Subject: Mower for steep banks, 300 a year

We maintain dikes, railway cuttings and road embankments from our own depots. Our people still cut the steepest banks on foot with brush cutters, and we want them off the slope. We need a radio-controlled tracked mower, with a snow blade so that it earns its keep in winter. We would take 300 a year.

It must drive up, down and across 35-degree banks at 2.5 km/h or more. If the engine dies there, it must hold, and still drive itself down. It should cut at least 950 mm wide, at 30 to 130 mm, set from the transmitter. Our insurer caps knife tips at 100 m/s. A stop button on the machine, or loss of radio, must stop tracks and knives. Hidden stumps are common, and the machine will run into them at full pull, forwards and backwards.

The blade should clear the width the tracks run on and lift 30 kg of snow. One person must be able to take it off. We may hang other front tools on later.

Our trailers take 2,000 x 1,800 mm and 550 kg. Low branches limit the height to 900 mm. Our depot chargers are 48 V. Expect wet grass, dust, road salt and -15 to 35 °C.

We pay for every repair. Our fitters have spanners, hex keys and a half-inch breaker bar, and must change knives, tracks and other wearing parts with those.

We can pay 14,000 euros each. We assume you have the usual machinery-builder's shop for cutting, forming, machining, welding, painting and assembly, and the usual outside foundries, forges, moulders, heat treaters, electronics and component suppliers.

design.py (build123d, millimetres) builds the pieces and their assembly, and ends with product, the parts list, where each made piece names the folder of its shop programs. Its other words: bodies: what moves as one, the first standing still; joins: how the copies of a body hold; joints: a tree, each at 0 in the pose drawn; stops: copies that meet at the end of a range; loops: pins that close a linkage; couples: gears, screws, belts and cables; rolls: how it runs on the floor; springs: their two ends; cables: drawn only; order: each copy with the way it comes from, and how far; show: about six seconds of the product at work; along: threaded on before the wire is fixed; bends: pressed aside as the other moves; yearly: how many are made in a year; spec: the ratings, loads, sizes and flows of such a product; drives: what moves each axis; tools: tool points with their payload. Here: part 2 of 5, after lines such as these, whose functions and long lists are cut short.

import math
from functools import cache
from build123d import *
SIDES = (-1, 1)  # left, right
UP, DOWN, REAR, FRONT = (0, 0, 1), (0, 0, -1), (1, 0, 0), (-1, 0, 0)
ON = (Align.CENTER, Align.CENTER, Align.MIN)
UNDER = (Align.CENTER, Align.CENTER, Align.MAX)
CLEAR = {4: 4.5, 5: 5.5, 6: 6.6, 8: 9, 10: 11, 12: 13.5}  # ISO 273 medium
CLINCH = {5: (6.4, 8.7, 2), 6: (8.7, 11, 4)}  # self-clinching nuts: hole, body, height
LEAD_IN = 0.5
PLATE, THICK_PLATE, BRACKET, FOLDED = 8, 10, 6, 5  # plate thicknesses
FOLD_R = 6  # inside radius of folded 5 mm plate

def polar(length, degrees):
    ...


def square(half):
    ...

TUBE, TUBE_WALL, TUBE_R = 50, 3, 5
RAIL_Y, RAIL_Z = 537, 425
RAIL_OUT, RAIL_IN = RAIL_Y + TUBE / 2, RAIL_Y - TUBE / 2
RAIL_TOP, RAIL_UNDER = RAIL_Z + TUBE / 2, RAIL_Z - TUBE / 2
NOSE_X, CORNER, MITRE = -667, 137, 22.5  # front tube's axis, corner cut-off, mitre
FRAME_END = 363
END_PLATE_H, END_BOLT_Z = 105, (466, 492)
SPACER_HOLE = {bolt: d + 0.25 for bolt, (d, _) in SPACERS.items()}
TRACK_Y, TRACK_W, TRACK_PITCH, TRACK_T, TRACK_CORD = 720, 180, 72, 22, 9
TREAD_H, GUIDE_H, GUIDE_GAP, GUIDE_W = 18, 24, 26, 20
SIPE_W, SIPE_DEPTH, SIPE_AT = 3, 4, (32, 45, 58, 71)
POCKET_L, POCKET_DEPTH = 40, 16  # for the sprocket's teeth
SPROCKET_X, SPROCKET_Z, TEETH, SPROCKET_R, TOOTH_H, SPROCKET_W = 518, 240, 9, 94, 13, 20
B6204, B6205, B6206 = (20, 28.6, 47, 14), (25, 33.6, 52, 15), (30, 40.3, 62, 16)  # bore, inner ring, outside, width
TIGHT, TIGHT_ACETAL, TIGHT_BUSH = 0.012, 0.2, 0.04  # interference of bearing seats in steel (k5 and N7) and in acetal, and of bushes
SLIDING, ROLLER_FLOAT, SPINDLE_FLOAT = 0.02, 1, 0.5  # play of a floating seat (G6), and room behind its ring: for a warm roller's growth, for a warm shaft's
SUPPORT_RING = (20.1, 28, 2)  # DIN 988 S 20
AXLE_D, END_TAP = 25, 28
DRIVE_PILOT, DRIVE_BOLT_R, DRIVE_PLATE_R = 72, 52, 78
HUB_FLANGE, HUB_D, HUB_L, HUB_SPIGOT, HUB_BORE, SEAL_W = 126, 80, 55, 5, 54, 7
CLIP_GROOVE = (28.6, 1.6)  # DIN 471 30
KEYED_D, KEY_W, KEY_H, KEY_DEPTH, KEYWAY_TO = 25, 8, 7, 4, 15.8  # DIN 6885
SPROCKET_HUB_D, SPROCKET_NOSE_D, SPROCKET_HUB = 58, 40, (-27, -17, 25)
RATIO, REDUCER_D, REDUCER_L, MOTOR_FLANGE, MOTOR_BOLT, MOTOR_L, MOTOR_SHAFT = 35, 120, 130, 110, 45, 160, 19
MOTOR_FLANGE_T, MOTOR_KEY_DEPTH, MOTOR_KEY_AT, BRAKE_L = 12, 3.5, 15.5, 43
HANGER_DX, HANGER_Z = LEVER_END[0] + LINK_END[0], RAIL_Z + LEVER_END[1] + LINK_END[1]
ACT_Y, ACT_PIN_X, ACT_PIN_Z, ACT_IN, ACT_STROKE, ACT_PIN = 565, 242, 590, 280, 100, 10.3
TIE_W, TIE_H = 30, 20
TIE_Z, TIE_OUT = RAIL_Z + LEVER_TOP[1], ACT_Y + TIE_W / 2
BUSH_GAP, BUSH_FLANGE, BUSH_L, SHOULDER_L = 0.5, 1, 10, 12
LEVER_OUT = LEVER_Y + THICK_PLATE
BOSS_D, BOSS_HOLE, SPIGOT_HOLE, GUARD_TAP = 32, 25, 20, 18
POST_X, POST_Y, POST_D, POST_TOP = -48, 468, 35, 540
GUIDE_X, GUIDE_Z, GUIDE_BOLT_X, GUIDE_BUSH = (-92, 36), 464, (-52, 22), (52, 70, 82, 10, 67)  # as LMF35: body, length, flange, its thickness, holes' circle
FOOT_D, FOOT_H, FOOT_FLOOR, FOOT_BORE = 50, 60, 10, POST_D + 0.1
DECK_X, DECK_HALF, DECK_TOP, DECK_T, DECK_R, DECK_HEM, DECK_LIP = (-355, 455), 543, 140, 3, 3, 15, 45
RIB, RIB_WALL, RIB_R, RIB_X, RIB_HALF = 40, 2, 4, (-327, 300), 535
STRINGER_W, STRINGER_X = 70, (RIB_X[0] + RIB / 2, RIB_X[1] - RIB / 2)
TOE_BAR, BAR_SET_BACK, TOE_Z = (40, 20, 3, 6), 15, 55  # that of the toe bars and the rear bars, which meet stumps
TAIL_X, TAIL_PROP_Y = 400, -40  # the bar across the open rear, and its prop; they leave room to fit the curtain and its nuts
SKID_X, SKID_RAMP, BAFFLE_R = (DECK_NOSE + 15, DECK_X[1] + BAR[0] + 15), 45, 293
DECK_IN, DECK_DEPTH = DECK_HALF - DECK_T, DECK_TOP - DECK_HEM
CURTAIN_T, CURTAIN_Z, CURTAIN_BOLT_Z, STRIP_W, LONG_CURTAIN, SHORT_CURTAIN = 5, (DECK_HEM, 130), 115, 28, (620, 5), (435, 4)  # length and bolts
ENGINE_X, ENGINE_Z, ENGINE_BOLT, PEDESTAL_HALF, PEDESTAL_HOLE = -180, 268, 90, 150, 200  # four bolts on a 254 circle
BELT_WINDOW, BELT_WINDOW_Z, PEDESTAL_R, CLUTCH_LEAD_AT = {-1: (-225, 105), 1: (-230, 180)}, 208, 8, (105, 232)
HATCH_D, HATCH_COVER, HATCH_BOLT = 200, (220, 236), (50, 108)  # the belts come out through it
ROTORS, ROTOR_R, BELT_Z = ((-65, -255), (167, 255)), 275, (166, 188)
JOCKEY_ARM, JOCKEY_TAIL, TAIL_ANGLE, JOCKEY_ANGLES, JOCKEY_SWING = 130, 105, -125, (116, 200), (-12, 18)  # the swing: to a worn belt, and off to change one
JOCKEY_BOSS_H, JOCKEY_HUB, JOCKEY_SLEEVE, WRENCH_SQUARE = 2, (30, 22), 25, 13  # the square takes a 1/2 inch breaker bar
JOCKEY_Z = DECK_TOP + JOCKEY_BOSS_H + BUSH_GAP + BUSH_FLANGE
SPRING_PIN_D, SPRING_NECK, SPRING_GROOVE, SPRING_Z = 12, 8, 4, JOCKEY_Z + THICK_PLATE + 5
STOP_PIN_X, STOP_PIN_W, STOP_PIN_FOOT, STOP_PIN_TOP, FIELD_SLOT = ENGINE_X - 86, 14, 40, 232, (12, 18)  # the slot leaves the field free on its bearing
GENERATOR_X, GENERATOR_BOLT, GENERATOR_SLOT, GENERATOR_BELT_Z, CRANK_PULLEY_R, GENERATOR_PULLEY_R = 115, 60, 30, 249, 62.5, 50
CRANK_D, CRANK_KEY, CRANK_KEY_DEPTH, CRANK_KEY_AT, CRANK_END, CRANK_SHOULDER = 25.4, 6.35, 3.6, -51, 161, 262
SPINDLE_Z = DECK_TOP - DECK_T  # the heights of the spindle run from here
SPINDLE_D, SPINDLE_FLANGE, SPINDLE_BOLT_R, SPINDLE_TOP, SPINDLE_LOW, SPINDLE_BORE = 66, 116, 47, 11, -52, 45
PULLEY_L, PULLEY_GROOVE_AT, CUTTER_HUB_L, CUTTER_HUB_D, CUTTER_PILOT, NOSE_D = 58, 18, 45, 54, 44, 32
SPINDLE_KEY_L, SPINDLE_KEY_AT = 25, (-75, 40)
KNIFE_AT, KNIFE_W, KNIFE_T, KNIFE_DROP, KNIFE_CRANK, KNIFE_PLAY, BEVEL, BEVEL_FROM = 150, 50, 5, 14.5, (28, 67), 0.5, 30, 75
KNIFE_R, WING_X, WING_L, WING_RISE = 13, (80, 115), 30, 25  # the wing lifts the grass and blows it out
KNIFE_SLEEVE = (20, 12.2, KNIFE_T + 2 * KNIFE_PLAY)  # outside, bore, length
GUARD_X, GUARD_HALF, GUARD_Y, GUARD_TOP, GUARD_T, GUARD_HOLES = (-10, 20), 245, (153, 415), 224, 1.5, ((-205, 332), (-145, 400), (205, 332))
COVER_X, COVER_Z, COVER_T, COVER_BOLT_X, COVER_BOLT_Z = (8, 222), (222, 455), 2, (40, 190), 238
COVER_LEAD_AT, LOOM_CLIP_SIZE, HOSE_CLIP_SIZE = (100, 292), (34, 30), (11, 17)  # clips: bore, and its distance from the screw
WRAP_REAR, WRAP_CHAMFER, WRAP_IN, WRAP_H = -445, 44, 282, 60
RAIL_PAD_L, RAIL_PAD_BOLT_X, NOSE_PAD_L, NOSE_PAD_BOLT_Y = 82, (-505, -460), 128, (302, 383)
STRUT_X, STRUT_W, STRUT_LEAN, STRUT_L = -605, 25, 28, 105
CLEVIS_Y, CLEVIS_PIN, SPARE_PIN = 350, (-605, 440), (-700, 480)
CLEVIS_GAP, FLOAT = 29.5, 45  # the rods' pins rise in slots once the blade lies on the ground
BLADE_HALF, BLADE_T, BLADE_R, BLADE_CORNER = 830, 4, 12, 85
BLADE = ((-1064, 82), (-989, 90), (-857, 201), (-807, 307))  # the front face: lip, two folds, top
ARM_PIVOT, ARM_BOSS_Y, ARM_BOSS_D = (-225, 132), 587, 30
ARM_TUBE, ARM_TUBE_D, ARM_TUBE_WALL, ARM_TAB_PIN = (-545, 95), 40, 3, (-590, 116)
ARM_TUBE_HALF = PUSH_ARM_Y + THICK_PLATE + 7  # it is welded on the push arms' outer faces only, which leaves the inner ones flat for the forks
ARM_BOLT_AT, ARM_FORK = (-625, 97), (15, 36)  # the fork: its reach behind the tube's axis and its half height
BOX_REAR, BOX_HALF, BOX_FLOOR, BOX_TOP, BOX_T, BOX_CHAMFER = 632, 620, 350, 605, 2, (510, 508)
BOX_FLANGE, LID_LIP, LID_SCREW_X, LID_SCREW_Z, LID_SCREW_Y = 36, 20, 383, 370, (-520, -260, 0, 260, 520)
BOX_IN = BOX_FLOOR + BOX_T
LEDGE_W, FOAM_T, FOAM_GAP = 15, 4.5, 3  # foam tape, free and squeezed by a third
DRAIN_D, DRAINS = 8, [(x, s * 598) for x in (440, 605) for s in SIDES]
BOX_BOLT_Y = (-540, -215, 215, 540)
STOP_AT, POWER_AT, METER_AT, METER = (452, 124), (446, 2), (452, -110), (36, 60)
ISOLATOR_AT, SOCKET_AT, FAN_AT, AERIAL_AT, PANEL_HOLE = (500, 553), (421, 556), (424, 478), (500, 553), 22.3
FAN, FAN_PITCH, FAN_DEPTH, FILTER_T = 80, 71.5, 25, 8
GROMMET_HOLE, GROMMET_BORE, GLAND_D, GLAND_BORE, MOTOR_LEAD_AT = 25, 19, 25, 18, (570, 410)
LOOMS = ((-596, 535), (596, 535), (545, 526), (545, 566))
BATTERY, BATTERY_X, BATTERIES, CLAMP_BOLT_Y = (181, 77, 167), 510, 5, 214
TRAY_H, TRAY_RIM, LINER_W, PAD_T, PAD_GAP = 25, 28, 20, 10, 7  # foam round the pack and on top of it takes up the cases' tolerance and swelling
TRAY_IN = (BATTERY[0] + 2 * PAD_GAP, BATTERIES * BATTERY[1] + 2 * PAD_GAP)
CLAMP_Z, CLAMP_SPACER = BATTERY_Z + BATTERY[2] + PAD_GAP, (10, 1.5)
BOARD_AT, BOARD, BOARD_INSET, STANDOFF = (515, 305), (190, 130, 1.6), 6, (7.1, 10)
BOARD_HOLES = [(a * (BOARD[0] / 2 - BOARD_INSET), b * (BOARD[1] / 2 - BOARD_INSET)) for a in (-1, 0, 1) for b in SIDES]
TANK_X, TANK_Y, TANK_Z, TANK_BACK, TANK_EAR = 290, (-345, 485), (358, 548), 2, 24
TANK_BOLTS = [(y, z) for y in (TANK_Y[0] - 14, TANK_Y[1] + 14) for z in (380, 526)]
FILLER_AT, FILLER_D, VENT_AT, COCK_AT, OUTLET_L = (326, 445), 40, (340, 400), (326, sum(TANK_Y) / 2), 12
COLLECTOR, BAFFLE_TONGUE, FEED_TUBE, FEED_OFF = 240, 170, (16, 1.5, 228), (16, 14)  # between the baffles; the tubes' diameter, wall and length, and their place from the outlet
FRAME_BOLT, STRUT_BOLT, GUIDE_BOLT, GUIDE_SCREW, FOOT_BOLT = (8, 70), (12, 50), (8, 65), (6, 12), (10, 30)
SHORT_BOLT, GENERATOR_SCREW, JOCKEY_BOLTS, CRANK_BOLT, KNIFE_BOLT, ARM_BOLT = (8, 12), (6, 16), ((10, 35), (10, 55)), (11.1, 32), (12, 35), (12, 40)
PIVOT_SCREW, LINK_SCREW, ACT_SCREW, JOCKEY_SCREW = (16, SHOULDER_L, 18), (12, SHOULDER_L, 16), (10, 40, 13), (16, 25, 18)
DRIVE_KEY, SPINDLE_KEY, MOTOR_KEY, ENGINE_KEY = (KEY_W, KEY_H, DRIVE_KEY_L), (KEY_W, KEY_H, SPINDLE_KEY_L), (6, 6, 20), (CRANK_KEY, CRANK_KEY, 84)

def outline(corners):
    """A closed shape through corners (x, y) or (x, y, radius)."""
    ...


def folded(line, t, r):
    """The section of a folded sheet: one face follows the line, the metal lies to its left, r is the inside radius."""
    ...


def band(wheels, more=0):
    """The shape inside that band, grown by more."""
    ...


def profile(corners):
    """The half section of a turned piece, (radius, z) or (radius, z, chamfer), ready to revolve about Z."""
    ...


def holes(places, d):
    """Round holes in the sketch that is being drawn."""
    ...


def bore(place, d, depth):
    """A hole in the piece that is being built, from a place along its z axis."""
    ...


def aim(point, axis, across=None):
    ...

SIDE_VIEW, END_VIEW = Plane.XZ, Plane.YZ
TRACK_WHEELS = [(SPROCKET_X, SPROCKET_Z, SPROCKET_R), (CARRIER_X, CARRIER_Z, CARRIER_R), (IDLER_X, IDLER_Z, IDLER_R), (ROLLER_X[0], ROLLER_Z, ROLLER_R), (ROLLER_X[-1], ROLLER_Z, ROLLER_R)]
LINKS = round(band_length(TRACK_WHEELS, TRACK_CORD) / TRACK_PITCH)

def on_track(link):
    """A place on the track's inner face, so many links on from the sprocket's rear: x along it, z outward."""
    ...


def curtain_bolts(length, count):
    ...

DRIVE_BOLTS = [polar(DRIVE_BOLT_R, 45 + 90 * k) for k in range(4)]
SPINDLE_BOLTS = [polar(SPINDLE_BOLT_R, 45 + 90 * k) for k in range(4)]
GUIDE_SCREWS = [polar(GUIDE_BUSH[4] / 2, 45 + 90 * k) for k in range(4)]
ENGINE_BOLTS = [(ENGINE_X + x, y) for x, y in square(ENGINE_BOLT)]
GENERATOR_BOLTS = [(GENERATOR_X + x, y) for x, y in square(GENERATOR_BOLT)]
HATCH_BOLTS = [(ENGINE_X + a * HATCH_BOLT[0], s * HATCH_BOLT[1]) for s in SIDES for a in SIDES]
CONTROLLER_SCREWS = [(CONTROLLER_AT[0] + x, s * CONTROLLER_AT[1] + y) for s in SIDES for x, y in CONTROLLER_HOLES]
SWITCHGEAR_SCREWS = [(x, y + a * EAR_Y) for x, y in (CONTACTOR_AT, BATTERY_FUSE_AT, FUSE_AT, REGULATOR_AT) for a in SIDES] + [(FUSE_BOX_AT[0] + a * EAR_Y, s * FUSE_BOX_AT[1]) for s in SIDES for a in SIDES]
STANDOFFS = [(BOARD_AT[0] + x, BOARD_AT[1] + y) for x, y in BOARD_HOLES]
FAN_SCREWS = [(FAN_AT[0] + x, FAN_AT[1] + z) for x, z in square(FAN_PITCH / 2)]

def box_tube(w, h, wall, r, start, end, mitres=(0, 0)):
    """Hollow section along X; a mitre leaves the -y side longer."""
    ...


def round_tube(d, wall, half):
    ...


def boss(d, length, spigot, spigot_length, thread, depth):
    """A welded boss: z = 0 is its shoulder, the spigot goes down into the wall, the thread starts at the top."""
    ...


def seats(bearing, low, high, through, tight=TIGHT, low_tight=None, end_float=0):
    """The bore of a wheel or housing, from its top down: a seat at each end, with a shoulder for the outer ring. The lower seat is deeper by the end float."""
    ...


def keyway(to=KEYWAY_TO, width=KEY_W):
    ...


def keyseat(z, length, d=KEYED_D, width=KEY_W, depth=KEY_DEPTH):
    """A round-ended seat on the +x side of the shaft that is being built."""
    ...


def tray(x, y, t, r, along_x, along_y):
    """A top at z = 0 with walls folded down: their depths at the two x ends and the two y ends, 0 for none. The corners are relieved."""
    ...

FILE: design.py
@cache
def make_tail_bar():
    """Keeps stumps from the knives at the open rear. It stands ahead of the curtain, which still swings out; its mitred end butts on the baffle."""
    end = TAIL_X - ROTORS[1][0] + ROTORS[1][1] - (BAFFLE_R + DECK_T) * math.sqrt(2)
    return box_tube(*TOE_BAR, -DECK_IN, end, (0, 45))


@cache
def make_tail_prop():
    """Takes the tail bar's push to the pan, under the rear rib."""
    half, low = TOE_BAR[0] / 2 - TOE_BAR[3], DECK_HEM + TOE_BAR[1]
    with BuildPart() as prop:
        extrude(outline([(TAIL_X - half, low), (TAIL_X + half, low), (TAIL_X + half, SPINDLE_Z), (RIB_X[1], SPINDLE_Z), (RIB_X[1], SPINDLE_Z - 30)]), amount=DECK_T)
    return prop.part


@cache
def make_deck_rib():
    return box_tube(RIB, RIB, RIB_WALL, RIB_R, -RIB_HALF, RIB_HALF)


@cache
def make_stringer():
    """Takes the guide post and the hangers to the ribs."""
    with BuildPart() as stringer:
        add(box_tube(STRINGER_W, RIB, RIB_WALL, RIB_R, *STRINGER_X))
        bore(Pos(POST_X, 0, -RIB / 2), FOOT_D + 0.25, RIB)
    return stringer.part


@cache
def make_hanger_gusset():
    boss_top, inside, top = HANGER_Z + BOSS_D / 2, POST_Y + STRINGER_W / 2, DECK_TOP + RIB - RIB_R
    fold = DECK_T + DECK_R
    with BuildPart() as gusset:
        extrude(outline([(DECK_HALF, boss_top), (TIE_OUT + 5, boss_top), (TIE_OUT + 5, boss_top + 8), (DECK_HALF, top, 10), (inside, top), (inside, DECK_TOP), (DECK_HALF, DECK_TOP, fold - 1)]), amount=BRACKET)
    return gusset.part


@cache
def make_hatch_cover():
    with BuildPart() as cover:
        with BuildSketch():
            with Locations((ENGINE_X, 0)):
                RectangleRounded(*HATCH_COVER, 10)
            holes(HATCH_BOLTS, CLEAR[6])
        extrude(amount=DECK_T)
    return cover.part


def pedestal_end(lead=False):
    """Keeps fingers out of the belts and lets their heat out."""
    half, low, top = PEDESTAL_HALF - BRACKET, DECK_TOP + RIB - RIB_R, ENGINE_Z - BRACKET
    with BuildPart() as end:
        with BuildSketch():
            add(outline([(-half, low), (half, low), (half, top, PEDESTAL_R + 1), (-half, top, PEDESTAL_R + 1)]))
            with Locations((0, (low + top) / 2)), GridLocations(16, 0, 10, 1):
                SlotOverall(60, 6, rotation=90, mode=Mode.SUBTRACT)
            if lead:
                holes([CLUTCH_LEAD_AT], GROMMET_HOLE)
        extrude(amount=COVER_T)
    return end.part


@cache
def make_pedestal_front():
    return pedestal_end(lead=True)


@cache
def make_pedestal_rear():
    return pedestal_end()


@cache
def make_pedestal():
    height = ENGINE_Z - DECK_TOP
    with BuildPart() as pedestal:
        section = folded([(PEDESTAL_HALF, -height), (PEDESTAL_HALF, 0), (-PEDESTAL_HALF, 0), (-PEDESTAL_HALF, -height)], BRACKET, PEDESTAL_R)
        extrude(END_VIEW.offset(STRINGER_X[0]) * section, amount=STRINGER_X[1] - STRINGER_X[0], dir=REAR)
        with BuildSketch() as cuts:
            with Locations((ENGINE_X, 0)):
                Circle(PEDESTAL_HOLE / 2)
            with Locations(*ENGINE_BOLTS):
                Circle(CLEAR[10] / 2)
            with Locations((GENERATOR_X, 0)):
                SlotCenterToCenter(GENERATOR_SLOT, 110)
            with Locations(*GENERATOR_BOLTS):
                Circle(GENERATOR_SCREW[0] / 2)
        extrude(cuts.sketch, amount=-BRACKET, mode=Mode.SUBTRACT)
        for s, (a, b) in BELT_WINDOW.items():
            z = BELT_WINDOW_Z - ENGINE_Z
            extrude(SIDE_VIEW * outline([(a, -height), (b, -height), (b, z, 10), (a, z, 10)]), amount=PEDESTAL_HALF, dir=(0, s, 0), mode=Mode.SUBTRACT)
        for x in COVER_BOLT_X:
            bore(aim((x, -PEDESTAL_HALF, COVER_BOLT_Z - ENGINE_Z), (0, 1, 0)), 6, 2 * PEDESTAL_HALF)
    return pedestal.part


@cache
def make_hanger_boss():
    return boss(BOSS_D, LEVER_OUT - DECK_HALF, SPIGOT_HOLE, DECK_T, 10, END_TAP)


@cache
def make_guard_post():
    return boss(16, GUARD_TOP - GUARD_T - DECK_TOP, 10, DECK_T, 6, GUARD_TAP)


@cache
def make_clutch_pin():
    """A flat tongue in the slot of the clutch's field; it takes the brake's torque, and comes away with the hatch cover."""
    half, top = STOP_PIN_W / 2, STOP_PIN_TOP - SPINDLE_Z
    with BuildPart() as pin:
        extrude(outline([(STOP_PIN_FOOT / 2, 0), (half, top - 20), (half, top, 5), (-half, top, 5), (-half, top - 20), (-STOP_PIN_FOOT / 2, 0)]), amount=BRACKET)
    return pin.part


def curtain_corners(length):
    low, high = CURTAIN_Z
    return [(-length / 2, low, 3), (length / 2, low, 3), (length / 2, high, 3), (-length / 2, high, 3)]


@cache
def make_curtain(size=LONG_CURTAIN):
    """Hangs to below the knives, without slits."""
    with BuildPart() as curtain:
        with BuildSketch():
            add(outline(curtain_corners(size[0])))
            holes([(y, CURTAIN_BOLT_Z) for y in curtain_bolts(*size)], CLEAR[6])
        extrude(amount=CURTAIN_T)
    return curtain.part


@cache
def make_curtain_strip(size=LONG_CURTAIN):
    with BuildPart() as strip:
        with BuildSketch():
            RectangleRounded(size[0], STRIP_W, 3)
            holes([(y, 0) for y in curtain_bolts(*size)], CLEAR[6])
        extrude(amount=DECK_T)
    return strip.part


@cache
def make_spindle_housing():
    """The upper bearing carries the shaft; the lower one floats."""
    r = SPINDLE_D / 2
    outside = [(r, SPINDLE_LOW, 1), (r, -PLATE), (SPINDLE_FLANGE / 2, -PLATE, LEAD_IN), (SPINDLE_FLANGE / 2, 0, LEAD_IN), (r, 0), (r, SPINDLE_TOP, 1)]
    with BuildPart() as housing:
        revolve(profile(outside + seats(B6205, SPINDLE_LOW, SPINDLE_TOP, SPINDLE_BORE, low_tight=-SLIDING, end_float=SPINDLE_FLOAT)), Axis.Z)
        for x, y in SPINDLE_BOLTS:
            bore(Pos(x, y, -PLATE), 8, PLATE)
    return housing.part


@cache
def make_spindle_shaft():
    low, high, seat, keyed = SPINDLE_LOW - CUTTER_HUB_L + 1, SPINDLE_TOP + PULLEY_L - 1, (B6205[0] + TIGHT) / 2, KEYED_D / 2 - 0.02
    a, b = SPINDLE_LOW + B6205[3], SPINDLE_TOP - B6205[3]
    outside = [(keyed, low, 1), (keyed, SPINDLE_LOW), (seat, SPINDLE_LOW + 1), (seat, a), (15, a), (15, b), (seat, b), (seat, SPINDLE_TOP - 1), (keyed, SPINDLE_TOP), (keyed, high, 1)]
    with BuildPart() as shaft:
        revolve(profile([(0, low + END_TAP), (5, low + END_TAP), (5, low, LEAD_IN), *outside, (5, high, LEAD_IN), (5, high - END_TAP), (0, high - END_TAP)]), Axis.Z)
        for z in SPINDLE_KEY_AT:
            keyseat(z, SPINDLE_KEY_L)
    return shaft.part


@cache
def make_cutter_hub():
    pilot, r = CUTTER_PILOT / 2 - 0.1, CUTTER_HUB_D / 2
    with BuildPart() as hub:
        revolve(profile([(KEYED_D / 2, 0, LEAD_IN), (pilot, 0, LEAD_IN), (pilot, THICK_PLATE), (r, THICK_PLATE), (r, CUTTER_HUB_L - 2, 1), (NOSE_D / 2 + 1, CUTTER_HUB_L - 2), (NOSE_D / 2 + 1, CUTTER_HUB_L), (KEYED_D / 2, CUTTER_HUB_L, LEAD_IN)]), Axis.Z)
        extrude(keyway(), amount=CUTTER_HUB_L, mode=Mode.SUBTRACT)
    return hub.part


@cache
def make_knife_carrier():
    with BuildPart() as carrier:
        with BuildSketch():
            add(band([(KNIFE_AT, 0, KNIFE_W / 2), (0, 0, 42)]))
            add(band([(-KNIFE_AT, 0, KNIFE_W / 2), (0, 0, 42)]))
            holes([(0, 0)], CUTTER_PILOT)
            holes([(a * KNIFE_AT, 0) for a in SIDES], KNIFE_SLEEVE[1])
        extrude(amount=THICK_PLATE)
    return carrier.part


@cache
def make_knife():
    tip, r, under = ROTOR_R - KNIFE_AT, KNIFE_W / 2, -KNIFE_DROP - KNIFE_T
    rise = KNIFE_T / math.tan(math.radians(BEVEL))
    with BuildPart() as knife:
        extrude(SIDE_VIEW * folded([(tip, -KNIFE_DROP), (KNIFE_CRANK[1], -KNIFE_DROP), (KNIFE_CRANK[0], 0), (-r, 0)], KNIFE_T, KNIFE_R), amount=r, both=True)
        with BuildSketch() as plan:
            add(outline([(tip, -r), (tip, r), (-r, r, r), (-r, -r, r)]))
            holes([(0, 0)], KNIFE_SLEEVE[0] + 0.3)
        extrude(plan.sketch, amount=under, mode=Mode.INTERSECT)
        wing = [Vector(r + 4, -KNIFE_DROP) + Vector(*polar(WING_L, WING_RISE)), (r + 4, -KNIFE_DROP), (0, -KNIFE_DROP)]
        extrude(END_VIEW.offset(WING_X[0]) * folded(wing, KNIFE_T, KNIFE_R), amount=WING_X[1] - WING_X[0], dir=REAR)
        extrude(END_VIEW.offset(BEVEL_FROM) * outline([(-r, under), (rise - r, -KNIFE_DROP), (-r, -KNIFE_DROP)]), amount=tip, dir=REAR, mode=Mode.SUBTRACT)
    return knife.part


@cache
def make_knife_sleeve():
    """The bolt clamps it to the carrier, and the knife swings on it."""
    d, hole, length = KNIFE_SLEEVE
    with BuildPart() as sleeve:
        revolve(profile([(hole / 2, 0), (d / 2, 0), (d / 2, length, 0.3), (hole / 2, length)]), Axis.Z)
    return sleeve.part


@cache
def make_jockey_arm():
    """A bell crank about the origin: the jockey stands on x, the spring pulls the tail."""
    pivot, tail = (0, 0, 24), polar(JOCKEY_TAIL, TAIL_ANGLE)
    with BuildPart() as arm:
        with BuildSketch():
            add(band([pivot, (JOCKEY_ARM, 0, 15)]))
            add(band([pivot, (*tail, 12)]))
            holes([(0, 0)], JOCKEY_HUB[0] + 0.3)
            holes([(JOCKEY_ARM, 0)], JOCKEY_BOLTS[0][0])
            holes([tail], SPRING_NECK + 0.2)
            with Locations(polar(JOCKEY_TAIL / 2, TAIL_ANGLE)):
                RectangleRounded(WRENCH_SQUARE, WRENCH_SQUARE, 1, rotation=TAIL_ANGLE, mode=Mode.SUBTRACT)
        extrude(amount=THICK_PLATE)
    return arm.part


@cache
def make_jockey_hub():
    (d, length), seat = JOCKEY_HUB, JOCKEY_SCREW[0] + 2
    return ring(seat, d, length)


@cache
def make_jockey_boss():
    return boss(BOSS_D, JOCKEY_BOSS_H, SPIGOT_HOLE, JOCKEY_SCREW[2], 12, 0)


def spring_pin(height, spigot):
    """A welded pin with a groove for the spring's eye at that height; z = 0 is its shoulder."""
    r, neck, low, high = SPRING_PIN_D / 2, SPRING_NECK / 2, height - SPRING_GROOVE / 2, height + SPRING_GROOVE / 2
    with BuildPart() as part:
        revolve(profile([(0, -spigot), (neck, -spigot, LEAD_IN), (neck, 0), (r, 0), (r, low), (neck, low), (neck, high), (r, high), (r, high + 3, 1), (0, high + 3)]), Axis.Z)
    return part.part


@cache
def make_spring_pin():
    return spring_pin(SPRING_Z - JOCKEY_Z - THICK_PLATE, THICK_PLATE)


@cache
def make_spring_post():
    return spring_pin(SPRING_Z - DECK_TOP, DECK_T)


@cache
def make_jockey_spacer():
    with BuildPart() as spacer:
        revolve(profile([(CLEAR[10] / 2, 0), (15, 0, LEAD_IN), (15, BELT_Z[1] - BELT_Z[0], LEAD_IN), (CLEAR[10] / 2, BELT_Z[1] - BELT_Z[0])]), Axis.Z)
    return spacer.part


@cache
def make_belt_guard():
    depth = GUARD_TOP - DECK_TOP - 1
    with BuildPart() as guard:
        add(tray((-GUARD_HALF, GUARD_HALF), GUARD_Y, GUARD_T, GUARD_T, (depth, depth), (0, depth)))
        for x, y in GUARD_HOLES:
            bore(Pos(x, y, -GUARD_T), CLEAR[6], GUARD_T)
    return guard.part


def cover_section(low):
    half = PEDESTAL_HALF + COVER_T
    return [(half, low), (half, COVER_Z[1]), (-half, COVER_Z[1]), (-half, low)]


@cache
def make_generator_cover():
    with BuildPart() as cover:
        extrude(END_VIEW.offset(COVER_X[0]) * folded(cover_section(COVER_Z[0]), COVER_T, 2), amount=COVER_X[1] - COVER_X[0], dir=REAR)
        for x in COVER_BOLT_X:
            bore(aim((x, -2 * PEDESTAL_HALF, COVER_BOLT_Z), (0, 1, 0)), CLEAR[6], 4 * PEDESTAL_HALF)
        with BuildSketch(SIDE_VIEW) as notch:  # open below, so that the cover lifts off the generator's leads
            SlotCenterPoint((COVER_LEAD_AT[0], COVER_Z[0]), COVER_LEAD_AT, GROMMET_HOLE)
        extrude(notch.sketch, amount=2 * PEDESTAL_HALF, dir=(0, 1, 0), mode=Mode.SUBTRACT)
    return cover.part


@cache
def make_cover_end():
    top = COVER_Z[1] - COVER_T
    with BuildPart() as back:
        with BuildSketch():
            add(outline([(-PEDESTAL_HALF, ENGINE_Z + 2), (PEDESTAL_HALF, ENGINE_Z + 2), (PEDESTAL_HALF, top, 2), (-PEDESTAL_HALF, top, 2)]))
            with Locations((0, (top + ENGINE_Z) / 2)), GridLocations(20, 0, 12, 1):
                SlotOverall(120, 7, rotation=90, mode=Mode.SUBTRACT)
        extrude(amount=COVER_T)
    return back.part


# ---- Front brackets and snow blade ----


@cache
def make_corner_wrap():
    x = NOSE_X - TUBE / 2
    with BuildPart() as wrap:
        extrude(folded([(x, WRAP_IN), (x, RAIL_OUT - WRAP_CHAMFER), (x + WRAP_CHAMFER, RAIL_OUT), (WRAP_REAR, RAIL_OUT)], FOLDED, FOLD_R), amount=WRAP_H / 2, both=True)
        bore(aim((STRUT_X, RAIL_OUT, 0), (0, 1, 0)), CLEAR[12], FOLDED)
    return wrap.part


def pad(length, bolts):
    with BuildPart() as plate:
        with BuildSketch():
            Rectangle(length, TUBE, align=(Align.MIN, Align.CENTER))
            holes([(x, 0) for x in bolts], CLEAR[8])
        extrude(amount=FOLDED)
    return plate.part


@cache
def make_rail_pad():
    return pad(RAIL_PAD_L, [x - WRAP_REAR + RAIL_PAD_L for x in RAIL_PAD_BOLT_X])


@cache
def make_nose_pad():
    return pad(NOSE_PAD_L, [y - WRAP_IN for y in NOSE_PAD_BOLT_Y])


@cache
def make_corner_strut():
    with BuildPart() as strut:
        add(box_tube(TUBE, STRUT_W, TUBE_WALL, TUBE_R, -STRUT_L, WRAP_H / 2 / math.cos(math.radians(STRUT_LEAN)), (0, STRUT_LEAN)))
        bore(Pos(0, 0, -STRUT_W / 2), SPACER_HOLE[12], STRUT_W)
    return strut.part


@cache
def make_clevis_ear():
    foot, front, back = RAIL_TOP + FOLDED, NOSE_X - TUBE / 2, NOSE_X + TUBE / 2 + 2
    x, z = CLEVIS_PIN
    with BuildPart() as plate:
        with BuildSketch():
            add(band([(*SPARE_PIN, 14), (front, foot + 3, 3), (x, z, 14), (x, z + FLOAT, 14)]))
            add(outline([(front - 10, RAIL_Z), (back, RAIL_Z), (back, foot), (front - 10, foot)]), mode=Mode.SUBTRACT)
            holes([SPARE_PIN], ACT_PIN)
            with Locations((x, z + FLOAT / 2)):
                SlotCenterToCenter(FLOAT, ACT_PIN, rotation=90, mode=Mode.SUBTRACT)
        extrude(amount=FOLDED)
    return plate.part


@cache
def make_snow_blade():
    knee, top = (Vector(x, 0, z) for x, z in BLADE[2:])
    way = (top - knee).normalized()
    with BuildPart() as blade:
        extrude(SIDE_VIEW * folded(BLADE[::-1], BLADE_T, BLADE_R), amount=BLADE_HALF, both=True)
        with BuildSketch(Plane(top, x_dir=(0, 1, 0), z_dir=way.cross(Vector(0, 1, 0)))) as corners:
            with Locations(*[(s * BLADE_HALF, 0) for s in SIDES]):
                Rectangle(2 * BLADE_CORNER, 2 * BLADE_CORNER)
            holes([(s * (BLADE_HALF - BLADE_CORNER), a * BLADE_CORNER) for s in SIDES for a in SIDES], 2 * BLADE_CORNER)
        extrude(corners.sketch, amount=2 * BLADE_T, both=True, mode=Mode.SUBTRACT)
    return blade.part


@cache
def make_blade_arm():
    """Its fork slides onto the lift frame's tube and one bolt holds it, so that the blade comes off for mowing"""
    low, high = (Vector(*p) for p in BLADE[1:3])
    way = (high - low).normalized()
    foot, head = (p + Vector(way.Y, -way.X) * BLADE_T for p in (low + way * 10, high - way * 8))
    (x, z), (reach, half) = ARM_TUBE, ARM_FORK
    with BuildPart() as arm:
        with BuildSketch():
            add(outline([(foot.X, foot.Y), (-790, 60, 300), (-650, 72, 300), (x + reach, z - half, 5), (x + reach, z + half, 5), (-660, 122, 500), (head.X, head.Y)]))
            with Locations((x + reach, z)):
                SlotCenterToCenter(2 * reach, ARM_TUBE_D + 0.6, mode=Mode.SUBTRACT)
            holes([ARM_BOLT_AT], CLEAR[12])
        extrude(amount=THICK_PLATE)
    return arm.part


@cache
def make_push_arm():
    """With the tube and the actuators it stays on the machine."""
    tube = (*ARM_TUBE, 31)
    with BuildPart() as arm:
        with BuildSketch():
            add(band([(*ARM_PIVOT, 22), tube]))
            add(band([(*ARM_BOLT_AT, 19), tube]))
            holes([ARM_PIVOT], 18)
            holes([ARM_TUBE], ARM_TUBE_D + 0.4)
            holes([ARM_BOLT_AT], CLEAR[12])
        extrude(amount=THICK_PLATE)
    return arm.part


@cache
def make_arm_tube():
    return round_tube(ARM_TUBE_D, ARM_TUBE_WALL, ARM_TUBE_HALF)


@cache
def make_arm_tab():
    pin = (ARM_TAB_PIN[0] - ARM_TUBE[0], ARM_TAB_PIN[1] - ARM_TUBE[1])
    with BuildPart() as tab:
        with BuildSketch():
            add(band([(0, 0, 27), (*pin, 13)]))
            holes([(0, 0)], ARM_TUBE_D + 0.4)
            holes([pin], ACT_PIN)
        extrude(amount=BRACKET)
    return tab.part


# ---- Control box and tank ----


@cache
def make_box_body():
    top, rear, half = BOX_TOP - BOX_T, BOX_REAR - BOX_T, BOX_HALF - BOX_T
    section = [(FRAME_END + BOX_FLANGE, top), (FRAME_END, top), (FRAME_END, BOX_FLOOR), (rear, BOX_FLOOR), (rear, BOX_FLOOR + BOX_FLANGE)]
    floor = {CLEAR[8]: [(FRAME_END + TUBE / 2, y) for y in BOX_BOLT_Y], CLINCH[5][0]: CONTROLLER_SCREWS + SWITCHGEAR_SCREWS, CLINCH[6][0]: [(BATTERY_X, s * CLAMP_BOLT_Y) for s in SIDES],
             STANDOFF[0]: STANDOFFS, DRAIN_D: DRAINS, GLAND_D + 0.3: [(MOTOR_LEAD_AT[0], s * MOTOR_LEAD_AT[1]) for s in SIDES]}
    wall = {CLEAR[8]: [(s * RAIL_Y, z) for s in SIDES for z in END_BOLT_Z], CLINCH[6][0]: TANK_BOLTS, GLAND_D + 0.3: LOOMS}
    with BuildPart() as body:
        extrude(SIDE_VIEW * folded(section, BOX_T, BOX_T), amount=half, both=True)
        for plane, cuts in ((Plane.XY.offset(BOX_FLOOR), floor), (END_VIEW.offset(FRAME_END), wall), (Plane.XY.offset(top - BOX_T), {CLINCH[5][0]: [(LID_SCREW_X, y) for y in LID_SCREW_Y]}),
                            (END_VIEW.offset(rear - BOX_T), {CLINCH[5][0]: [(y, LID_SCREW_Z) for y in LID_SCREW_Y]})):
            with BuildSketch(plane):
                for d, places in cuts.items():
                    with Locations(*places):
                        Circle(d / 2)
            extrude(amount=BOX_T, mode=Mode.SUBTRACT)
    return body.part


def under_lid(inset):
    """The line of the lid from the body's rear flange to its front one, so far inside its outer face."""
    slope = math.atan2(BOX_TOP - BOX_CHAMFER[1], BOX_REAR - BOX_CHAMFER[0])
    top, rear = BOX_TOP - inset, BOX_REAR - inset
    knee_x, knee_z = BOX_CHAMFER[0] - inset * math.tan(slope / 2), BOX_CHAMFER[1] - inset * math.tan(math.pi / 4 - slope / 2)
    return [(rear, BOX_FLOOR + BOX_FLANGE + 1), (rear, knee_z), (knee_x, top), (FRAME_END + BOX_FLANGE + 1, top)]


def box_wall():
    """The end of the box, one thickness inside the lid."""
    (rear, _), low_knee, high_knee, (_, top) = under_lid(BOX_T)
    return outline([(*corner, 2 * BOX_T) for corner in ((FRAME_END, BOX_FLOOR), (rear, BOX_FLOOR), low_knee, high_knee, (FRAME_END, top))])


@cache
def make_seal_ledge():
    with BuildPart() as ledge:
        extrude(SIDE_VIEW * folded(under_lid(BOX_T + FOAM_GAP), BOX_T, BOX_T), amount=LEDGE_W / 2, both=True)
    return ledge.part


@cache
def make_left_wall():
    with BuildPart() as wall:
        with BuildSketch():
            add(box_wall())
            holes([ISOLATOR_AT, SOCKET_AT], PANEL_HOLE)
            holes([FAN_AT], FAN - 4)
            holes(FAN_SCREWS, CLEAR[4])
        extrude(amount=BOX_T)
    return wall.part


@cache
def make_right_wall():
    with BuildPart() as wall:
        with BuildSketch():
            add(box_wall())
            holes([AERIAL_AT], 6.5)
            holes(FAN_SCREWS, CLEAR[4])
            with Locations(FAN_AT):
                for r in (14, 25, 36):
                    for k in range(4):
                        SlotArc(Edge.make_circle(r, start_angle=90 * k + 350 / r, end_angle=90 * k + 90 - 350 / r), 6, mode=Mode.SUBTRACT)
        extrude(amount=BOX_T)
    return wall.part


@cache
def make_lid():
    front = FRAME_END - BOX_T
    section = [(BOX_REAR, BOX_FLOOR + 4), (BOX_REAR, BOX_CHAMFER[1]), (BOX_CHAMFER[0], BOX_TOP), (front, BOX_TOP), (front, BOX_TOP - LID_LIP)]
    with BuildPart() as lid:
        extrude(SIDE_VIEW * folded(section, BOX_T, BOX_T), amount=BOX_HALF, both=True)
        with BuildSketch(Plane.XY.offset(BOX_TOP)):
            with Locations(STOP_AT, POWER_AT):
                Circle(PANEL_HOLE / 2)
            with Locations(METER_AT):
                Rectangle(METER[0] - 6, METER[1] - 6)
            with Locations(*[(LID_SCREW_X, y) for y in LID_SCREW_Y]):
                Circle(CLEAR[6] / 2)
        extrude(amount=-BOX_T, mode=Mode.SUBTRACT)
        for y in LID_SCREW_Y:
            bore(aim((BOX_REAR, y, LID_SCREW_Z), FRONT), CLEAR[6], BOX_T)
    return lid.part


@cache
def make_battery_tray():
    x, y = (size / 2 + BOX_T for size in TRAY_IN)
    with BuildPart() as frame:
        add(tray((-x, x), (-y, y), BOX_T, BOX_T, (TRAY_H, TRAY_H), (TRAY_H, TRAY_H)))
        with BuildSketch():
            RectangleRounded(2 * (x - TRAY_RIM), 2 * (y - TRAY_RIM), 10)
        extrude(amount=-BOX_T, mode=Mode.SUBTRACT)
    return frame.part


@cache
def make_battery_clamp():
    with BuildPart() as clamp:
        extrude(SIDE_VIEW * folded([(-22, 18), (-22, 0), (22, 0), (22, 18)], BOX_T, BOX_T), amount=CLAMP_BOLT_Y + 14, both=True)
        for s in SIDES:
            bore(Pos(0, s * CLAMP_BOLT_Y), CLEAR[6], BOX_T)
    return clamp.part


@cache
def make_clamp_spacer():
    return round_tube(*CLAMP_SPACER, (CLAMP_Z - BOX_IN) / 2)


@cache
def make_control_board():
    with BuildPart() as board:
        with BuildSketch():
            Rectangle(*BOARD[:2])
            holes(BOARD_HOLES, 4.3)
        extrude(amount=BOARD[2])
    return board.part


@cache
def make_tank_shell():
    back, (low, high) = FRAME_END - TANK_BACK, TANK_Z
    with BuildPart() as shell:
        extrude(SIDE_VIEW.offset(-TANK_Y[0]) * folded([(back, high), (TANK_X, high), (TANK_X, low), (back, low)], BOX_T, 4), amount=TANK_Y[1] - TANK_Y[0], dir=(0, 1, 0))
        bore(Pos(*FILLER_AT, high - BOX_T), FILLER_D + 0.4, BOX_T)
        bore(Pos(*COCK_AT, low), SPIGOT_HOLE, BOX_T)
        bore(Pos(*VENT_AT, high - BOX_T), SPIGOT_HOLE, BOX_T)
    return shell.part


@cache
def make_tank_end():
    back, front, low, high = FRAME_END - TANK_BACK, TANK_X + BOX_T, TANK_Z[0] + BOX_T, TANK_Z[1] - BOX_T
    with BuildPart() as end:
        extrude(outline([(front, low, 4), (back, low), (back, high), (front, high, 4)]), amount=BOX_T)
    return end.part


@cache
def make_tank_back():
    left, right, (low, high) = TANK_Y[0] - TANK_EAR, TANK_Y[1] + TANK_EAR, TANK_Z
    with BuildPart() as back:
        with BuildSketch():
            add(outline([(left, low, 8), (right, low, 8), (right, high, 8), (left, high, 8)]))
            holes(TANK_BOLTS, CLEAR[6])
            with Locations(*[(COCK_AT[1] + s * (COLLECTOR + BOX_T) / 2, (low + high) / 2) for s in SIDES]):
                Rectangle(BOX_T + 0.4, BAFFLE_TONGUE + 0.4, mode=Mode.SUBTRACT)  # the baffles are welded tight through these
        extrude(amount=TANK_BACK)
    return back.part

@cache
def make_tank_baffle():
    """Two of them wall in a collector over the outlet. Each outer room feeds it by a tube that ends at the collector's far side,
    so that on a bank the upper room runs in and the lower one can't draw it empty: at 30 degrees it keeps a litre.
    The origin is over the outlet, at half height; the second baffle stands on its head, and the upper holes let the air across."""
    front, back, half, tongue = TANK_X + BOX_T - COCK_AT[0], FRAME_END - TANK_BACK - COCK_AT[0], (TANK_Z[1] - TANK_Z[0]) / 2 - BOX_T, BAFFLE_TONGUE / 2
    with BuildPart() as baffle:
        with BuildSketch():
            add(outline([(front, -half, 4), (back, -half), (back, -tongue), (back + TANK_BACK, -tongue), (back + TANK_BACK, tongue), (back, tongue), (back, half), (front, half, 4)]))
            holes([(a * FEED_OFF[0], a * (half + BOX_T - FEED_OFF[1])) for a in SIDES], FEED_TUBE[0] + 0.3)
        extrude(amount=BOX_T)
    return baffle.part


@cache
def make_feed_tube():
    return round_tube(*FEED_TUBE[:2], FEED_TUBE[2] / 2)


@cache
def make_tank_outlet():
    return boss(26, OUTLET_L, SPIGOT_HOLE, BOX_T, 10, 0)


# ---- Bought units ----


@cache
def make_track():
    """Steel-corded rubber track, drawn in side view with its width along z."""
    lug = [(-11, 20), (9, 10), (13, 32), (30, 36), (30, 58), (13, 60), (13, 86), (-12, 86), (-12, 56), (-19, 36)]
    with BuildPart() as tread:
        extrude(Plane.XY.offset(TRACK_T - 8) * outline(lug), amount=TREAD_H + 8, taper=9)
        with Locations(*[(-6, y, TRACK_T + TREAD_H) for y in SIPE_AT]):
            Box(34, SIPE_W, SIPE_DEPTH, align=UNDER, mode=Mode.SUBTRACT)
    with BuildPart() as guide:
        extrude(SIDE_VIEW.offset(GUIDE_GAP / 2) * outline([(-17, 3), (-6, -GUIDE_H, 4), (6, -GUIDE_H, 4), (17, 3)]), amount=GUIDE_W)
    with BuildPart() as track:
        extrude(band(TRACK_WHEELS, TRACK_T), amount=TRACK_W / 2, both=True)
        chamfer(track.edges().filter_by(Axis.Z, reverse=True), 3)
        extrude(band(TRACK_WHEELS), amount=TRACK_W, both=True, mode=Mode.SUBTRACT)
        extrude(band(TRACK_WHEELS, TRACK_T + 1) - band(TRACK_WHEELS, TRACK_T - 2), amount=2, both=True, mode=Mode.SUBTRACT)
        with Locations(*[on_track(k) for k in range(LINKS)]), Locations((0, 0, POCKET_DEPTH)):
            Box(POCKET_L, GUIDE_GAP - 2, POCKET_DEPTH + 5, align=UNDER, mode=Mode.SUBTRACT)
        add([on_track(k + 0.5) * Rot(0, 0, turn) * guide.part for k in range(LINKS) for turn in (0, 180)])
        add([on_track(k + turn / 360) * Rot(0, 0, turn) * tread.part for k in range(LINKS) for turn in (0, 180)])
        Box(4 * SPROCKET_X, 20, 2 * TRACK_W, align=(Align.CENTER, Align.MAX, Align.CENTER), mode=Mode.SUBTRACT)  # the floor flattens the lugs
    return track.part


def ring(inside, outside, length, z=0):
    with BuildPart() as part:
        revolve(profile([(inside / 2, z), (outside / 2, z), (outside / 2, z + length), (inside / 2, z + length)]), Axis.Z)
    return part.part


@cache
def make_inner_ring(bearing):
    return ring(bearing[0], bearing[1], bearing[3])


@cache
def make_outer_ring(bearing):
    """With its balls and both seals, which lie a little under the faces."""
    r, seal, outside, w = bearing[1] / 2 + 0.05, bearing[2] / 2 - 3.5, bearing[2] / 2, bearing[3]
    with BuildPart() as part:
        revolve(profile([(r, 0.3), (seal, 0.3), (seal, 0), (outside, 0), (outside, w), (seal, w), (seal, w - 0.3), (r, w - 0.3)]), Axis.Z)
    return part.part


@cache
def make_support_ring():
    return ring(*SUPPORT_RING)


@cache
def make_shaft_seal():
    lip, r = SPROCKET_NOSE_D / 2, B6206[2] / 2
    with BuildPart() as seal:
        revolve(profile([(r, 0), (r, SEAL_W), (lip + 2, SEAL_W), (lip, 3), (lip + 3, 2), (lip + 4, 5), (r - 2, 5), (r - 2, 0)]), Axis.Z)
    return seal.part


@cache
def make_circlip():
    with BuildPart() as clip:
        with BuildSketch():
            Circle(18)
            Circle(CLIP_GROOVE[0] / 2, mode=Mode.SUBTRACT)
            Rectangle(20, 4.2, align=(Align.MIN, Align.CENTER), mode=Mode.SUBTRACT)
        extrude(amount=1.5)
    return clip.part


@cache
def make_key(width, height, length):
    """Lies along z, with its underside on x = 0."""
    with BuildPart() as key:
        with BuildSketch(Plane((0, 0, 0), x_dir=UP, z_dir=REAR)):
            SlotOverall(length, width)
        extrude(amount=height)
    return key.part


@cache
def make_reducer_housing():
    with BuildPart() as housing:
        Cylinder(REDUCER_D / 2, 20, align=UNDER)
        Cylinder(REDUCER_D / 2 - 5, REDUCER_L, align=UNDER)
        Cylinder(DRIVE_PILOT / 2 - 0.03, 4, align=ON)
        with BuildSketch(Plane.XY.offset(-REDUCER_L)):
            RectangleRounded(MOTOR_FLANGE, MOTOR_FLANGE, 10)
        extrude(amount=20)
        revolve(profile([(0, 4), (25.1, 4), (25.1, -50), (48, -50), (48, -100), (22.1, -100), (22.1, -REDUCER_L + 4), (40, -REDUCER_L + 4), (40, -REDUCER_L), (0, -REDUCER_L)]), Axis.Z, mode=Mode.SUBTRACT)
        for x, y in DRIVE_BOLTS:
            bore(aim((x, y, 0), DOWN), 8, 19)
        for x, y in square(MOTOR_BOLT):
            bore(Pos(x, y, -REDUCER_L), 8, 18)
    return housing.part


@cache
def make_reducer_output():
    with BuildPart() as carrier:
        revolve(profile([(KEYED_D / 2, -2, 1), (25, -2), (25, -50.2), (46, -50.2), (46, -99.8), (10.2, -99.8), (10.2, -60), (0, -60), (0, -48), (KEYED_D / 2, -48)]), Axis.Z)
        extrude(keyway(), amount=-48, mode=Mode.SUBTRACT)
    return carrier.part


@cache
def make_reducer_input():
    with BuildPart() as sun:
        revolve(profile([(0, -60.2), (10, -60.2), (10, -100), (22, -100), (22, 5 - REDUCER_L), (MOTOR_SHAFT / 2, 5 - REDUCER_L, LEAD_IN), (MOTOR_SHAFT / 2, -103), (0, -103)]), Axis.Z)
        extrude(Plane.XY.offset(-103) * keyway(12.3, 6), amount=103 - REDUCER_L, mode=Mode.SUBTRACT)
    return sun.part


@cache
def make_motor_housing():
    with BuildPart() as housing:
        with BuildSketch():
            RectangleRounded(MOTOR_FLANGE, MOTOR_FLANGE, 10)
            holes(square(MOTOR_BOLT), CLEAR[8])
        extrude(amount=-MOTOR_FLANGE_T)
        Cylinder(39.97, 3, align=ON)
        with BuildSketch():
            Circle(49)
            with PolarLocations(50, 24, start_angle=7.5):
                Rectangle(8, 4)
        extrude(amount=12 - MOTOR_L)
        with Locations((0, 0, 12 - MOTOR_L)):
            Cylinder(52, 12, align=UNDER)
        with Locations((50, 0, -95)):
            Box(24, 44, 50)  # terminal box, with the plug of the motor lead
        bore(Pos(0, 0, 12 - MOTOR_L), 90, MOTOR_L - 24)
        bore(Pos(0, 0, -MOTOR_L), MOTOR_SHAFT + 6.2, MOTOR_L + 3)
    return housing.part


@cache
def make_motor_stator():
    with BuildPart() as stator:
        add(ring(52, 90, MOTOR_L - 60, 30 - MOTOR_L))
        add(ring(58, 84, MOTOR_L - 32, 16 - MOTOR_L))  # end windings
    return stator.part


@cache
def make_motor_rotor():
    """Shaft, magnets and the brake's friction disc."""
    r, disc = MOTOR_SHAFT / 2, -MOTOR_L - 7.2
    with BuildPart() as rotor:
        revolve(profile([(0, 27), (r, 27, 1), (r, 3), (r + 3, 3), (r + 3, -12.2), (15, -12.2), (15, -30), (25.5, -30), (25.5, 30 - MOTOR_L), (15, 30 - MOTOR_L), (15, 12.2 - MOTOR_L), (r + 3, 12.2 - MOTOR_L), (r + 3, -MOTOR_L - 0.2),
                         (39, -MOTOR_L - 0.2), (39, disc), (7, disc), (7, -MOTOR_L - BRAKE_L - 6), (0, -MOTOR_L - BRAKE_L - 6)]), Axis.Z)
        keyseat(MOTOR_KEY_AT, MOTOR_KEY[2], MOTOR_SHAFT, MOTOR_KEY[0], MOTOR_KEY_DEPTH)
    return rotor.part


@cache
def make_motor_brake():
    z = -MOTOR_L
    with BuildPart() as brake:
        revolve(profile([(41, z), (51.5, z), (51.5, z - BRAKE_L, 1), (16, z - BRAKE_L), (16, z - 7.4), (41, z - 7.4)]), Axis.Z)
    return brake.part


@cache
def make_motor_sensor():
    z = -MOTOR_L - BRAKE_L
    with BuildPart() as cap:
        revolve(profile([(16, z), (30, z), (30, z - 16, 3), (0, z - 16), (0, z - 8), (16, z - 8)]), Axis.Z)
    return cap.part


ACT_TUBE, ACT_ROD, ACT_MOTOR_AT = (120, 236), 22, 52
BLADE_ACT_TUBE_END = 208  # the blade's actuators have a shorter case, whose nose stays under the clevis when a raised blade floats


@cache
def make_actuator_body(tube_end=ACT_TUBE[1]):
    """The rear pin is the origin and lies along y; the rod points to +z, the motor to +y."""
    with BuildPart() as body:
        extrude(SIDE_VIEW * outline([(-24, 16, 3), (24, 16, 3), (32, 26, 6), (32, 92, 8), (-32, 92, 8), (-32, 26, 6)]), amount=30, both=True)
        extrude(SIDE_VIEW * outline([(-13, 17), (-13, -13, 13), (13, -13, 13), (13, 17)]), amount=20, both=True)
        Box(28, BRACKET + 1, 32, mode=Mode.SUBTRACT)
        bore(aim((0, -20, 0), (0, 1, 0)), ACT_PIN, 40)
        for z, length, w in ((92, ACT_TUBE[0] - 92, 56), (tube_end, 8, 52)):
            with BuildSketch(Plane.XY.offset(z)):
                RectangleRounded(w, w - 10, 16)
            extrude(amount=length)
        with Locations((0, 0, ACT_TUBE[0])):
            Cylinder(15, tube_end - ACT_TUBE[0], align=ON)
        bore(Pos(0, 0, 60), ACT_ROD + 0.2, ACT_IN)
        with Locations(aim((0, 30, ACT_MOTOR_AT), (0, 1, 0))):
            Cylinder(29, 10, align=ON)
        for x, z in square(22):
            bore(aim((x, -30, z + 56), (0, 1, 0)), 7, 3)  # the case's screws
    return body.part


@cache
def make_actuator_motor():
    with BuildPart() as motor:
        with Locations(aim((0, 40, ACT_MOTOR_AT), (0, 1, 0))):
            Cylinder(26, 108, align=ON)
            fillet(motor.edges().sort_by(Axis.Y)[-1], 4)
            Cylinder(11, 112, align=ON)
    return motor.part


@cache
def make_actuator_tube(tube_end=ACT_TUBE[1]):
    with BuildPart() as tube:
        with BuildSketch(Plane.XY.offset(ACT_TUBE[0])):
            RectangleRounded(50, 40, 14)
            Circle(15, mode=Mode.SUBTRACT)
        extrude(amount=tube_end - ACT_TUBE[0])
    return tube.part


@cache
def make_actuator_rod():
    with BuildPart() as rod:
        with Locations((0, 0, ACT_IN)):
            Cylinder(ACT_ROD / 2, ACT_IN - 60, align=UNDER)
            Cylinder(12, TIE_W - 1, rotation=(90, 0, 0))
            Cylinder(ACT_PIN / 2, TIE_W, rotation=(90, 0, 0), mode=Mode.SUBTRACT)
    return rod.part


@cache
def make_guide_bush():
    """Its liner tilts in a ball seat; it is drawn with a bore that opens toward both ends"""
    d, length, flange, t, _ = GUIDE_BUSH
    r, middle, land = POST_D / 2 + 0.03, t - length / 2, 12
    with BuildPart() as bush:
        revolve(profile([(r + 0.5, t), (flange / 2, t, LEAD_IN), (flange / 2, 0), (d / 2, 0), (d / 2, t - length, LEAD_IN), (r + 0.5, t - length), (r, middle - land), (r, middle + land)]), Axis.Z)
        for x, y in GUIDE_SCREWS:
            bore(Pos(x, y), CLEAR[GUIDE_SCREW[0]], t)
            bore(Pos(x, y, t - GUIDE_SCREW[0]), 11, GUIDE_SCREW[0])
    return bush.part


@cache
def make_bush(d):
    """Flanged composite bush; z = 0 is the face that the shoulder screw seats on."""
    r, z, seat = d / 2 + 0.02, BUSH_GAP + BUSH_FLANGE, (d + 2 + TIGHT_BUSH) / 2
    with BuildPart() as bush:
        revolve(profile([(r, BUSH_GAP), (d / 2 + 4, BUSH_GAP), (d / 2 + 4, z), (seat, z), (seat, BUSH_GAP + BUSH_L, 0.3), (r, BUSH_GAP + BUSH_L)]), Axis.Z)
    return bush.part


# The engine's pieces stand on its mounting face, about the crankshaft
VEE, SHROUD_Z, SHROUD_TOP, FAN_RING, MUFFLER_AT, MUFFLER_R, MUFFLER_HALF = 43, 205, 319, 130, (-362, 57), 54, 165
TAIL_PIPE_DOWN, TAIL_PIPE_IN = 45, 10  # degrees: the exhaust passes under the front tube and beside the blade actuator's motor at every cut height
HEAD_AT, CYLINDER_Z, FILTER_LID, LATCH_AT, CHOKE_AT = 258, 132, 7, (-272, 80), (125, -140, 205)
DIPSTICK = ((52, -112, 30), (76, -196, 278))
SHROUD_GROOVES = ((145, -26, 3), (145, 5, 3), (145, 38, 3), (190, 64, 18))  # along a cylinder: start, offset, width
SCREEN_BOLT_R = 80


def cylinder_frame(s):
    """x runs out along a cylinder of the V."""
    return Pos(0, 0, CYLINDER_Z) * Rot(0, 0, 180 - s * VEE)


@cache
def make_engine_block():
    with BuildPart() as block:
        revolve(profile([(0, 0), (104, 0), (104, 14), (122, 40), (122, 78), (127, 78), (127, 90), (122, 90), (122, SHROUD_Z), (0, SHROUD_Z)]), Axis.Z)
        with Locations(*square(ENGINE_BOLT)):
            Cylinder(15, 45, align=ON)
        for s in SIDES:
            with Locations(cylinder_frame(s)):
                with Locations((HEAD_AT / 2, 0, 0)):
                    Box(HEAD_AT, 84, 96)
                with Locations(*[(132 + 12 * k, 0, 0) for k in range(9)]):
                    Box(4, 112, 124)  # cooling fins
                with Locations((HEAD_AT - 8, 0, 0)):
                    Box(16, 116, 132)
        with Locations((-190, 0, SHROUD_Z)):
            Box(150, 60, 55, align=UNDER)  # inlet manifold
        with Locations((-270, 0, SHROUD_Z)):
            Cylinder(30, 75, align=UNDER)  # carburettor
        revolve(profile([(0, 0), (17.6, 0), (17.6, 40), (90, 40), (90, 180), (17.6, 180), (17.6, SHROUD_Z), (0, SHROUD_Z)]), Axis.Z, mode=Mode.SUBTRACT)
        for x, y in square(ENGINE_BOLT):
            bore(Pos(x, y), 10, 26)
    return block.part


@cache
def make_crankshaft():
    r, end, shoulder = CRANK_D / 2, CRANK_END - ENGINE_Z, CRANK_SHOULDER - ENGINE_Z
    with BuildPart() as crank:
        revolve(profile([(0, end + 34), (5.55, end + 34), (5.55, end), (r, end, 1), (r, shoulder), (17.5, shoulder), (17.5, 40.2), (70, 40.2), (70, 70), (17.5, 70), (17.5, 150), (70, 150), (70, 179.8), (17.5, 179.8),
                         (17.5, SHROUD_Z + 6), (118, SHROUD_Z + 6), (118, 262), (20, 262), (20, 300), (0, 300)]), Axis.Z)
        with Locations((0, 0, 262)), PolarLocations(92, 18):
            Box(50, 3, 40, align=ON)  # the flywheel's fan
        keyseat(CRANK_KEY_AT, ENGINE_KEY[2], CRANK_D, CRANK_KEY, CRANK_KEY_DEPTH)
    return crank.part


def shroud_plan(z, rear, side, shoulder, waist, nose, r):
    """One level of the blower housing: round at the rear, with a shoulder over each cylinder and the air filter in front."""
    half = [(rear, rear * 0.42, rear * 0.9), (*side, rear * 0.9), (*shoulder, r), (*waist, r), (*nose, r * 1.6)]
    return Plane.XY.offset(z) * outline(half + [(x, -y, q) for x, y, q in half[::-1]])


@cache
def make_engine_shroud():
    levels = [(SHROUD_Z, 150, (50, 162), (-160, 222), (-232, 130), (-332, 95), 24),
              (225, 156, (52, 168), (-165, 232), (-236, 136), (-340, 100), 24),
              (292, 156, (52, 168), (-165, 234), (-236, 136), (-340, 100), 24),
              (305, 152, (52, 162), (-165, 214), (-234, 132), (-338, 98), 24),
              (SHROUD_TOP, 142, (54, 146), (-160, 160), (-228, 122), (-331, 92), 24)]
    lid = [(-232, 116, 10), (-326, 86, 30), (-326, -86, 30), (-232, -116, 10)]
    with BuildPart() as shroud:
        loft([shroud_plan(*level) for level in levels], ruled=True)
        for s in SIDES:
            with Locations(Pos(0, 0, SHROUD_TOP - CYLINDER_Z) * cylinder_frame(s)):
                for start, across, width in SHROUD_GROOVES:
                    with Locations((start, s * across, 0)):
                        Box(110, width, 2, align=(Align.MIN, Align.CENTER, Align.MAX), mode=Mode.SUBTRACT)
        add(ring(2 * FAN_RING + 2, 2 * FAN_RING + 8, 2, SHROUD_TOP - 2), mode=Mode.SUBTRACT)
        extrude(Plane.XY.offset(SHROUD_TOP) * outline(lid), amount=FILTER_LID, taper=25)  # air filter lid
        with Locations((-285, 0, SHROUD_TOP + FILTER_LID)):
            Box(56, 100, 2, align=UNDER, mode=Mode.SUBTRACT)
        bore(Pos(0, 0, SHROUD_Z), 246, 100)
        bore(Pos(0, 0, SHROUD_Z), 216, SHROUD_TOP - SHROUD_Z)
        with Locations((0, 0, SHROUD_Z)):
            add(ring(200, 250, 4))
    return shroud.part


@cache
def make_fan_ring():
    with BuildPart() as part:
        revolve(profile([(108, 0), (FAN_RING, 0), (FAN_RING - 3, 6), (FAN_RING - 9, 8), (108, 8)]), Axis.Z)
    return part.part


@cache
def make_fan_guard():
    with BuildPart() as guard:
        with BuildSketch(Plane.XY.offset(2)):
            for r in range(108, 30, -10):
                Circle(r)
                Circle(r - 6, mode=Mode.SUBTRACT)
        extrude(amount=3)
        Cylinder(26, 9, align=ON)
        with PolarLocations(64, 12):
            Box(86, 4, 8, align=ON)
        with PolarLocations(SCREEN_BOLT_R, 4, start_angle=30):
            Cylinder(13, 8, align=ON)
        with BuildSketch(Plane.XY.offset(8)), PolarLocations(SCREEN_BOLT_R, 4, start_angle=30):
            RegularPolygon(6, 6)
        extrude(amount=4)  # bolt heads
    return guard.part


@cache
def make_filter_latch():
    with BuildPart() as latch:
        Box(30, 20, 6, align=ON)
        Box(30, 7, 13, align=ON)
        fillet(latch.edges().filter_by(Axis.Z), 2)
    return latch.part


@cache
def make_valve_cover():
    with BuildPart() as cover:
        with BuildSketch(END_VIEW.offset(HEAD_AT)):
            RectangleRounded(116, 132, 14)
        extrude(amount=6)
        with BuildSketch(END_VIEW.offset(HEAD_AT + 6)):
            RectangleRounded(100, 120, 20)
        extrude(amount=28, taper=10)
        fillet(cover.edges().group_by(Axis.X)[-1], 7)
        with Locations((HEAD_AT + 34, 0, 52)):
            Box(24, 110, 36, mode=Mode.SUBTRACT)  # the step of the breather
        with Locations(*[(HEAD_AT + 34, 0, 22 - 14 * k) for k in range(5)]):
            Box(4, 60, 3)  # ribs
        with BuildSketch(END_VIEW.offset(HEAD_AT + 22)), Locations((0, 44)), GridLocations(40, 0, 2, 1):
            RegularPolygon(5.5, 6)
        extrude(amount=4)
        with BuildSketch(END_VIEW.offset(HEAD_AT + 6)), GridLocations(100, 116, 2, 2):
            RegularPolygon(5.5, 6)
        extrude(amount=6)
    return cover.part


@cache
def make_air_baffle():
    with BuildPart() as baffle:
        extrude(SIDE_VIEW.offset(56) * outline([(122, -70, 6), (238, -70, 6), (238, 70, 6), (122, 70, 6)]), amount=3)
        with Locations(aim((222, -59, 0), (0, -1, 0), UP)):  # the spark plug's cap
            Cylinder(9, 14, align=ON)
            with Locations((0, 0, 14)):
                Cylinder(10, 60, rotation=(0, 90, 0))
    return baffle.part


@cache
def make_muffler():
    x, z = MUFFLER_AT
    with BuildPart() as muffler:
        with Locations(aim((x, 0, z), (0, 1, 0))):
            Cylinder(MUFFLER_R, 2 * MUFFLER_HALF)
        fillet(muffler.edges().filter_by(GeomType.CIRCLE), 8)
        with Locations(aim((x - 15, MUFFLER_HALF + 17, z - 15), (0, -1, 0))):  # tail pipe, turned forward and down
            Cylinder(14, 30, align=ON)
        with Locations(Pos(x - 15, MUFFLER_HALF + 17, z - 15) * Rot(0, -90 - TAIL_PIPE_DOWN, 0) * Rot(TAIL_PIPE_IN, 0, 0) * Pos(0, 0, -18)):
            Cylinder(15, 70, align=ON)
            with Locations((0, 0, 2)):
                Cylinder(13, 70, align=ON, mode=Mode.SUBTRACT)
        for s in SIDES:
            y, port = s * 135, -135 / math.tan(math.radians(VEE)) - 25
            with Locations(aim((x, y, z - 12), REAR)):
                Cylinder(14, port - x, align=ON)
            with Locations((port, y, z - 27)):
                Cylinder(17, CYLINDER_Z - 62 - z + 27, align=ON)
    return muffler.part
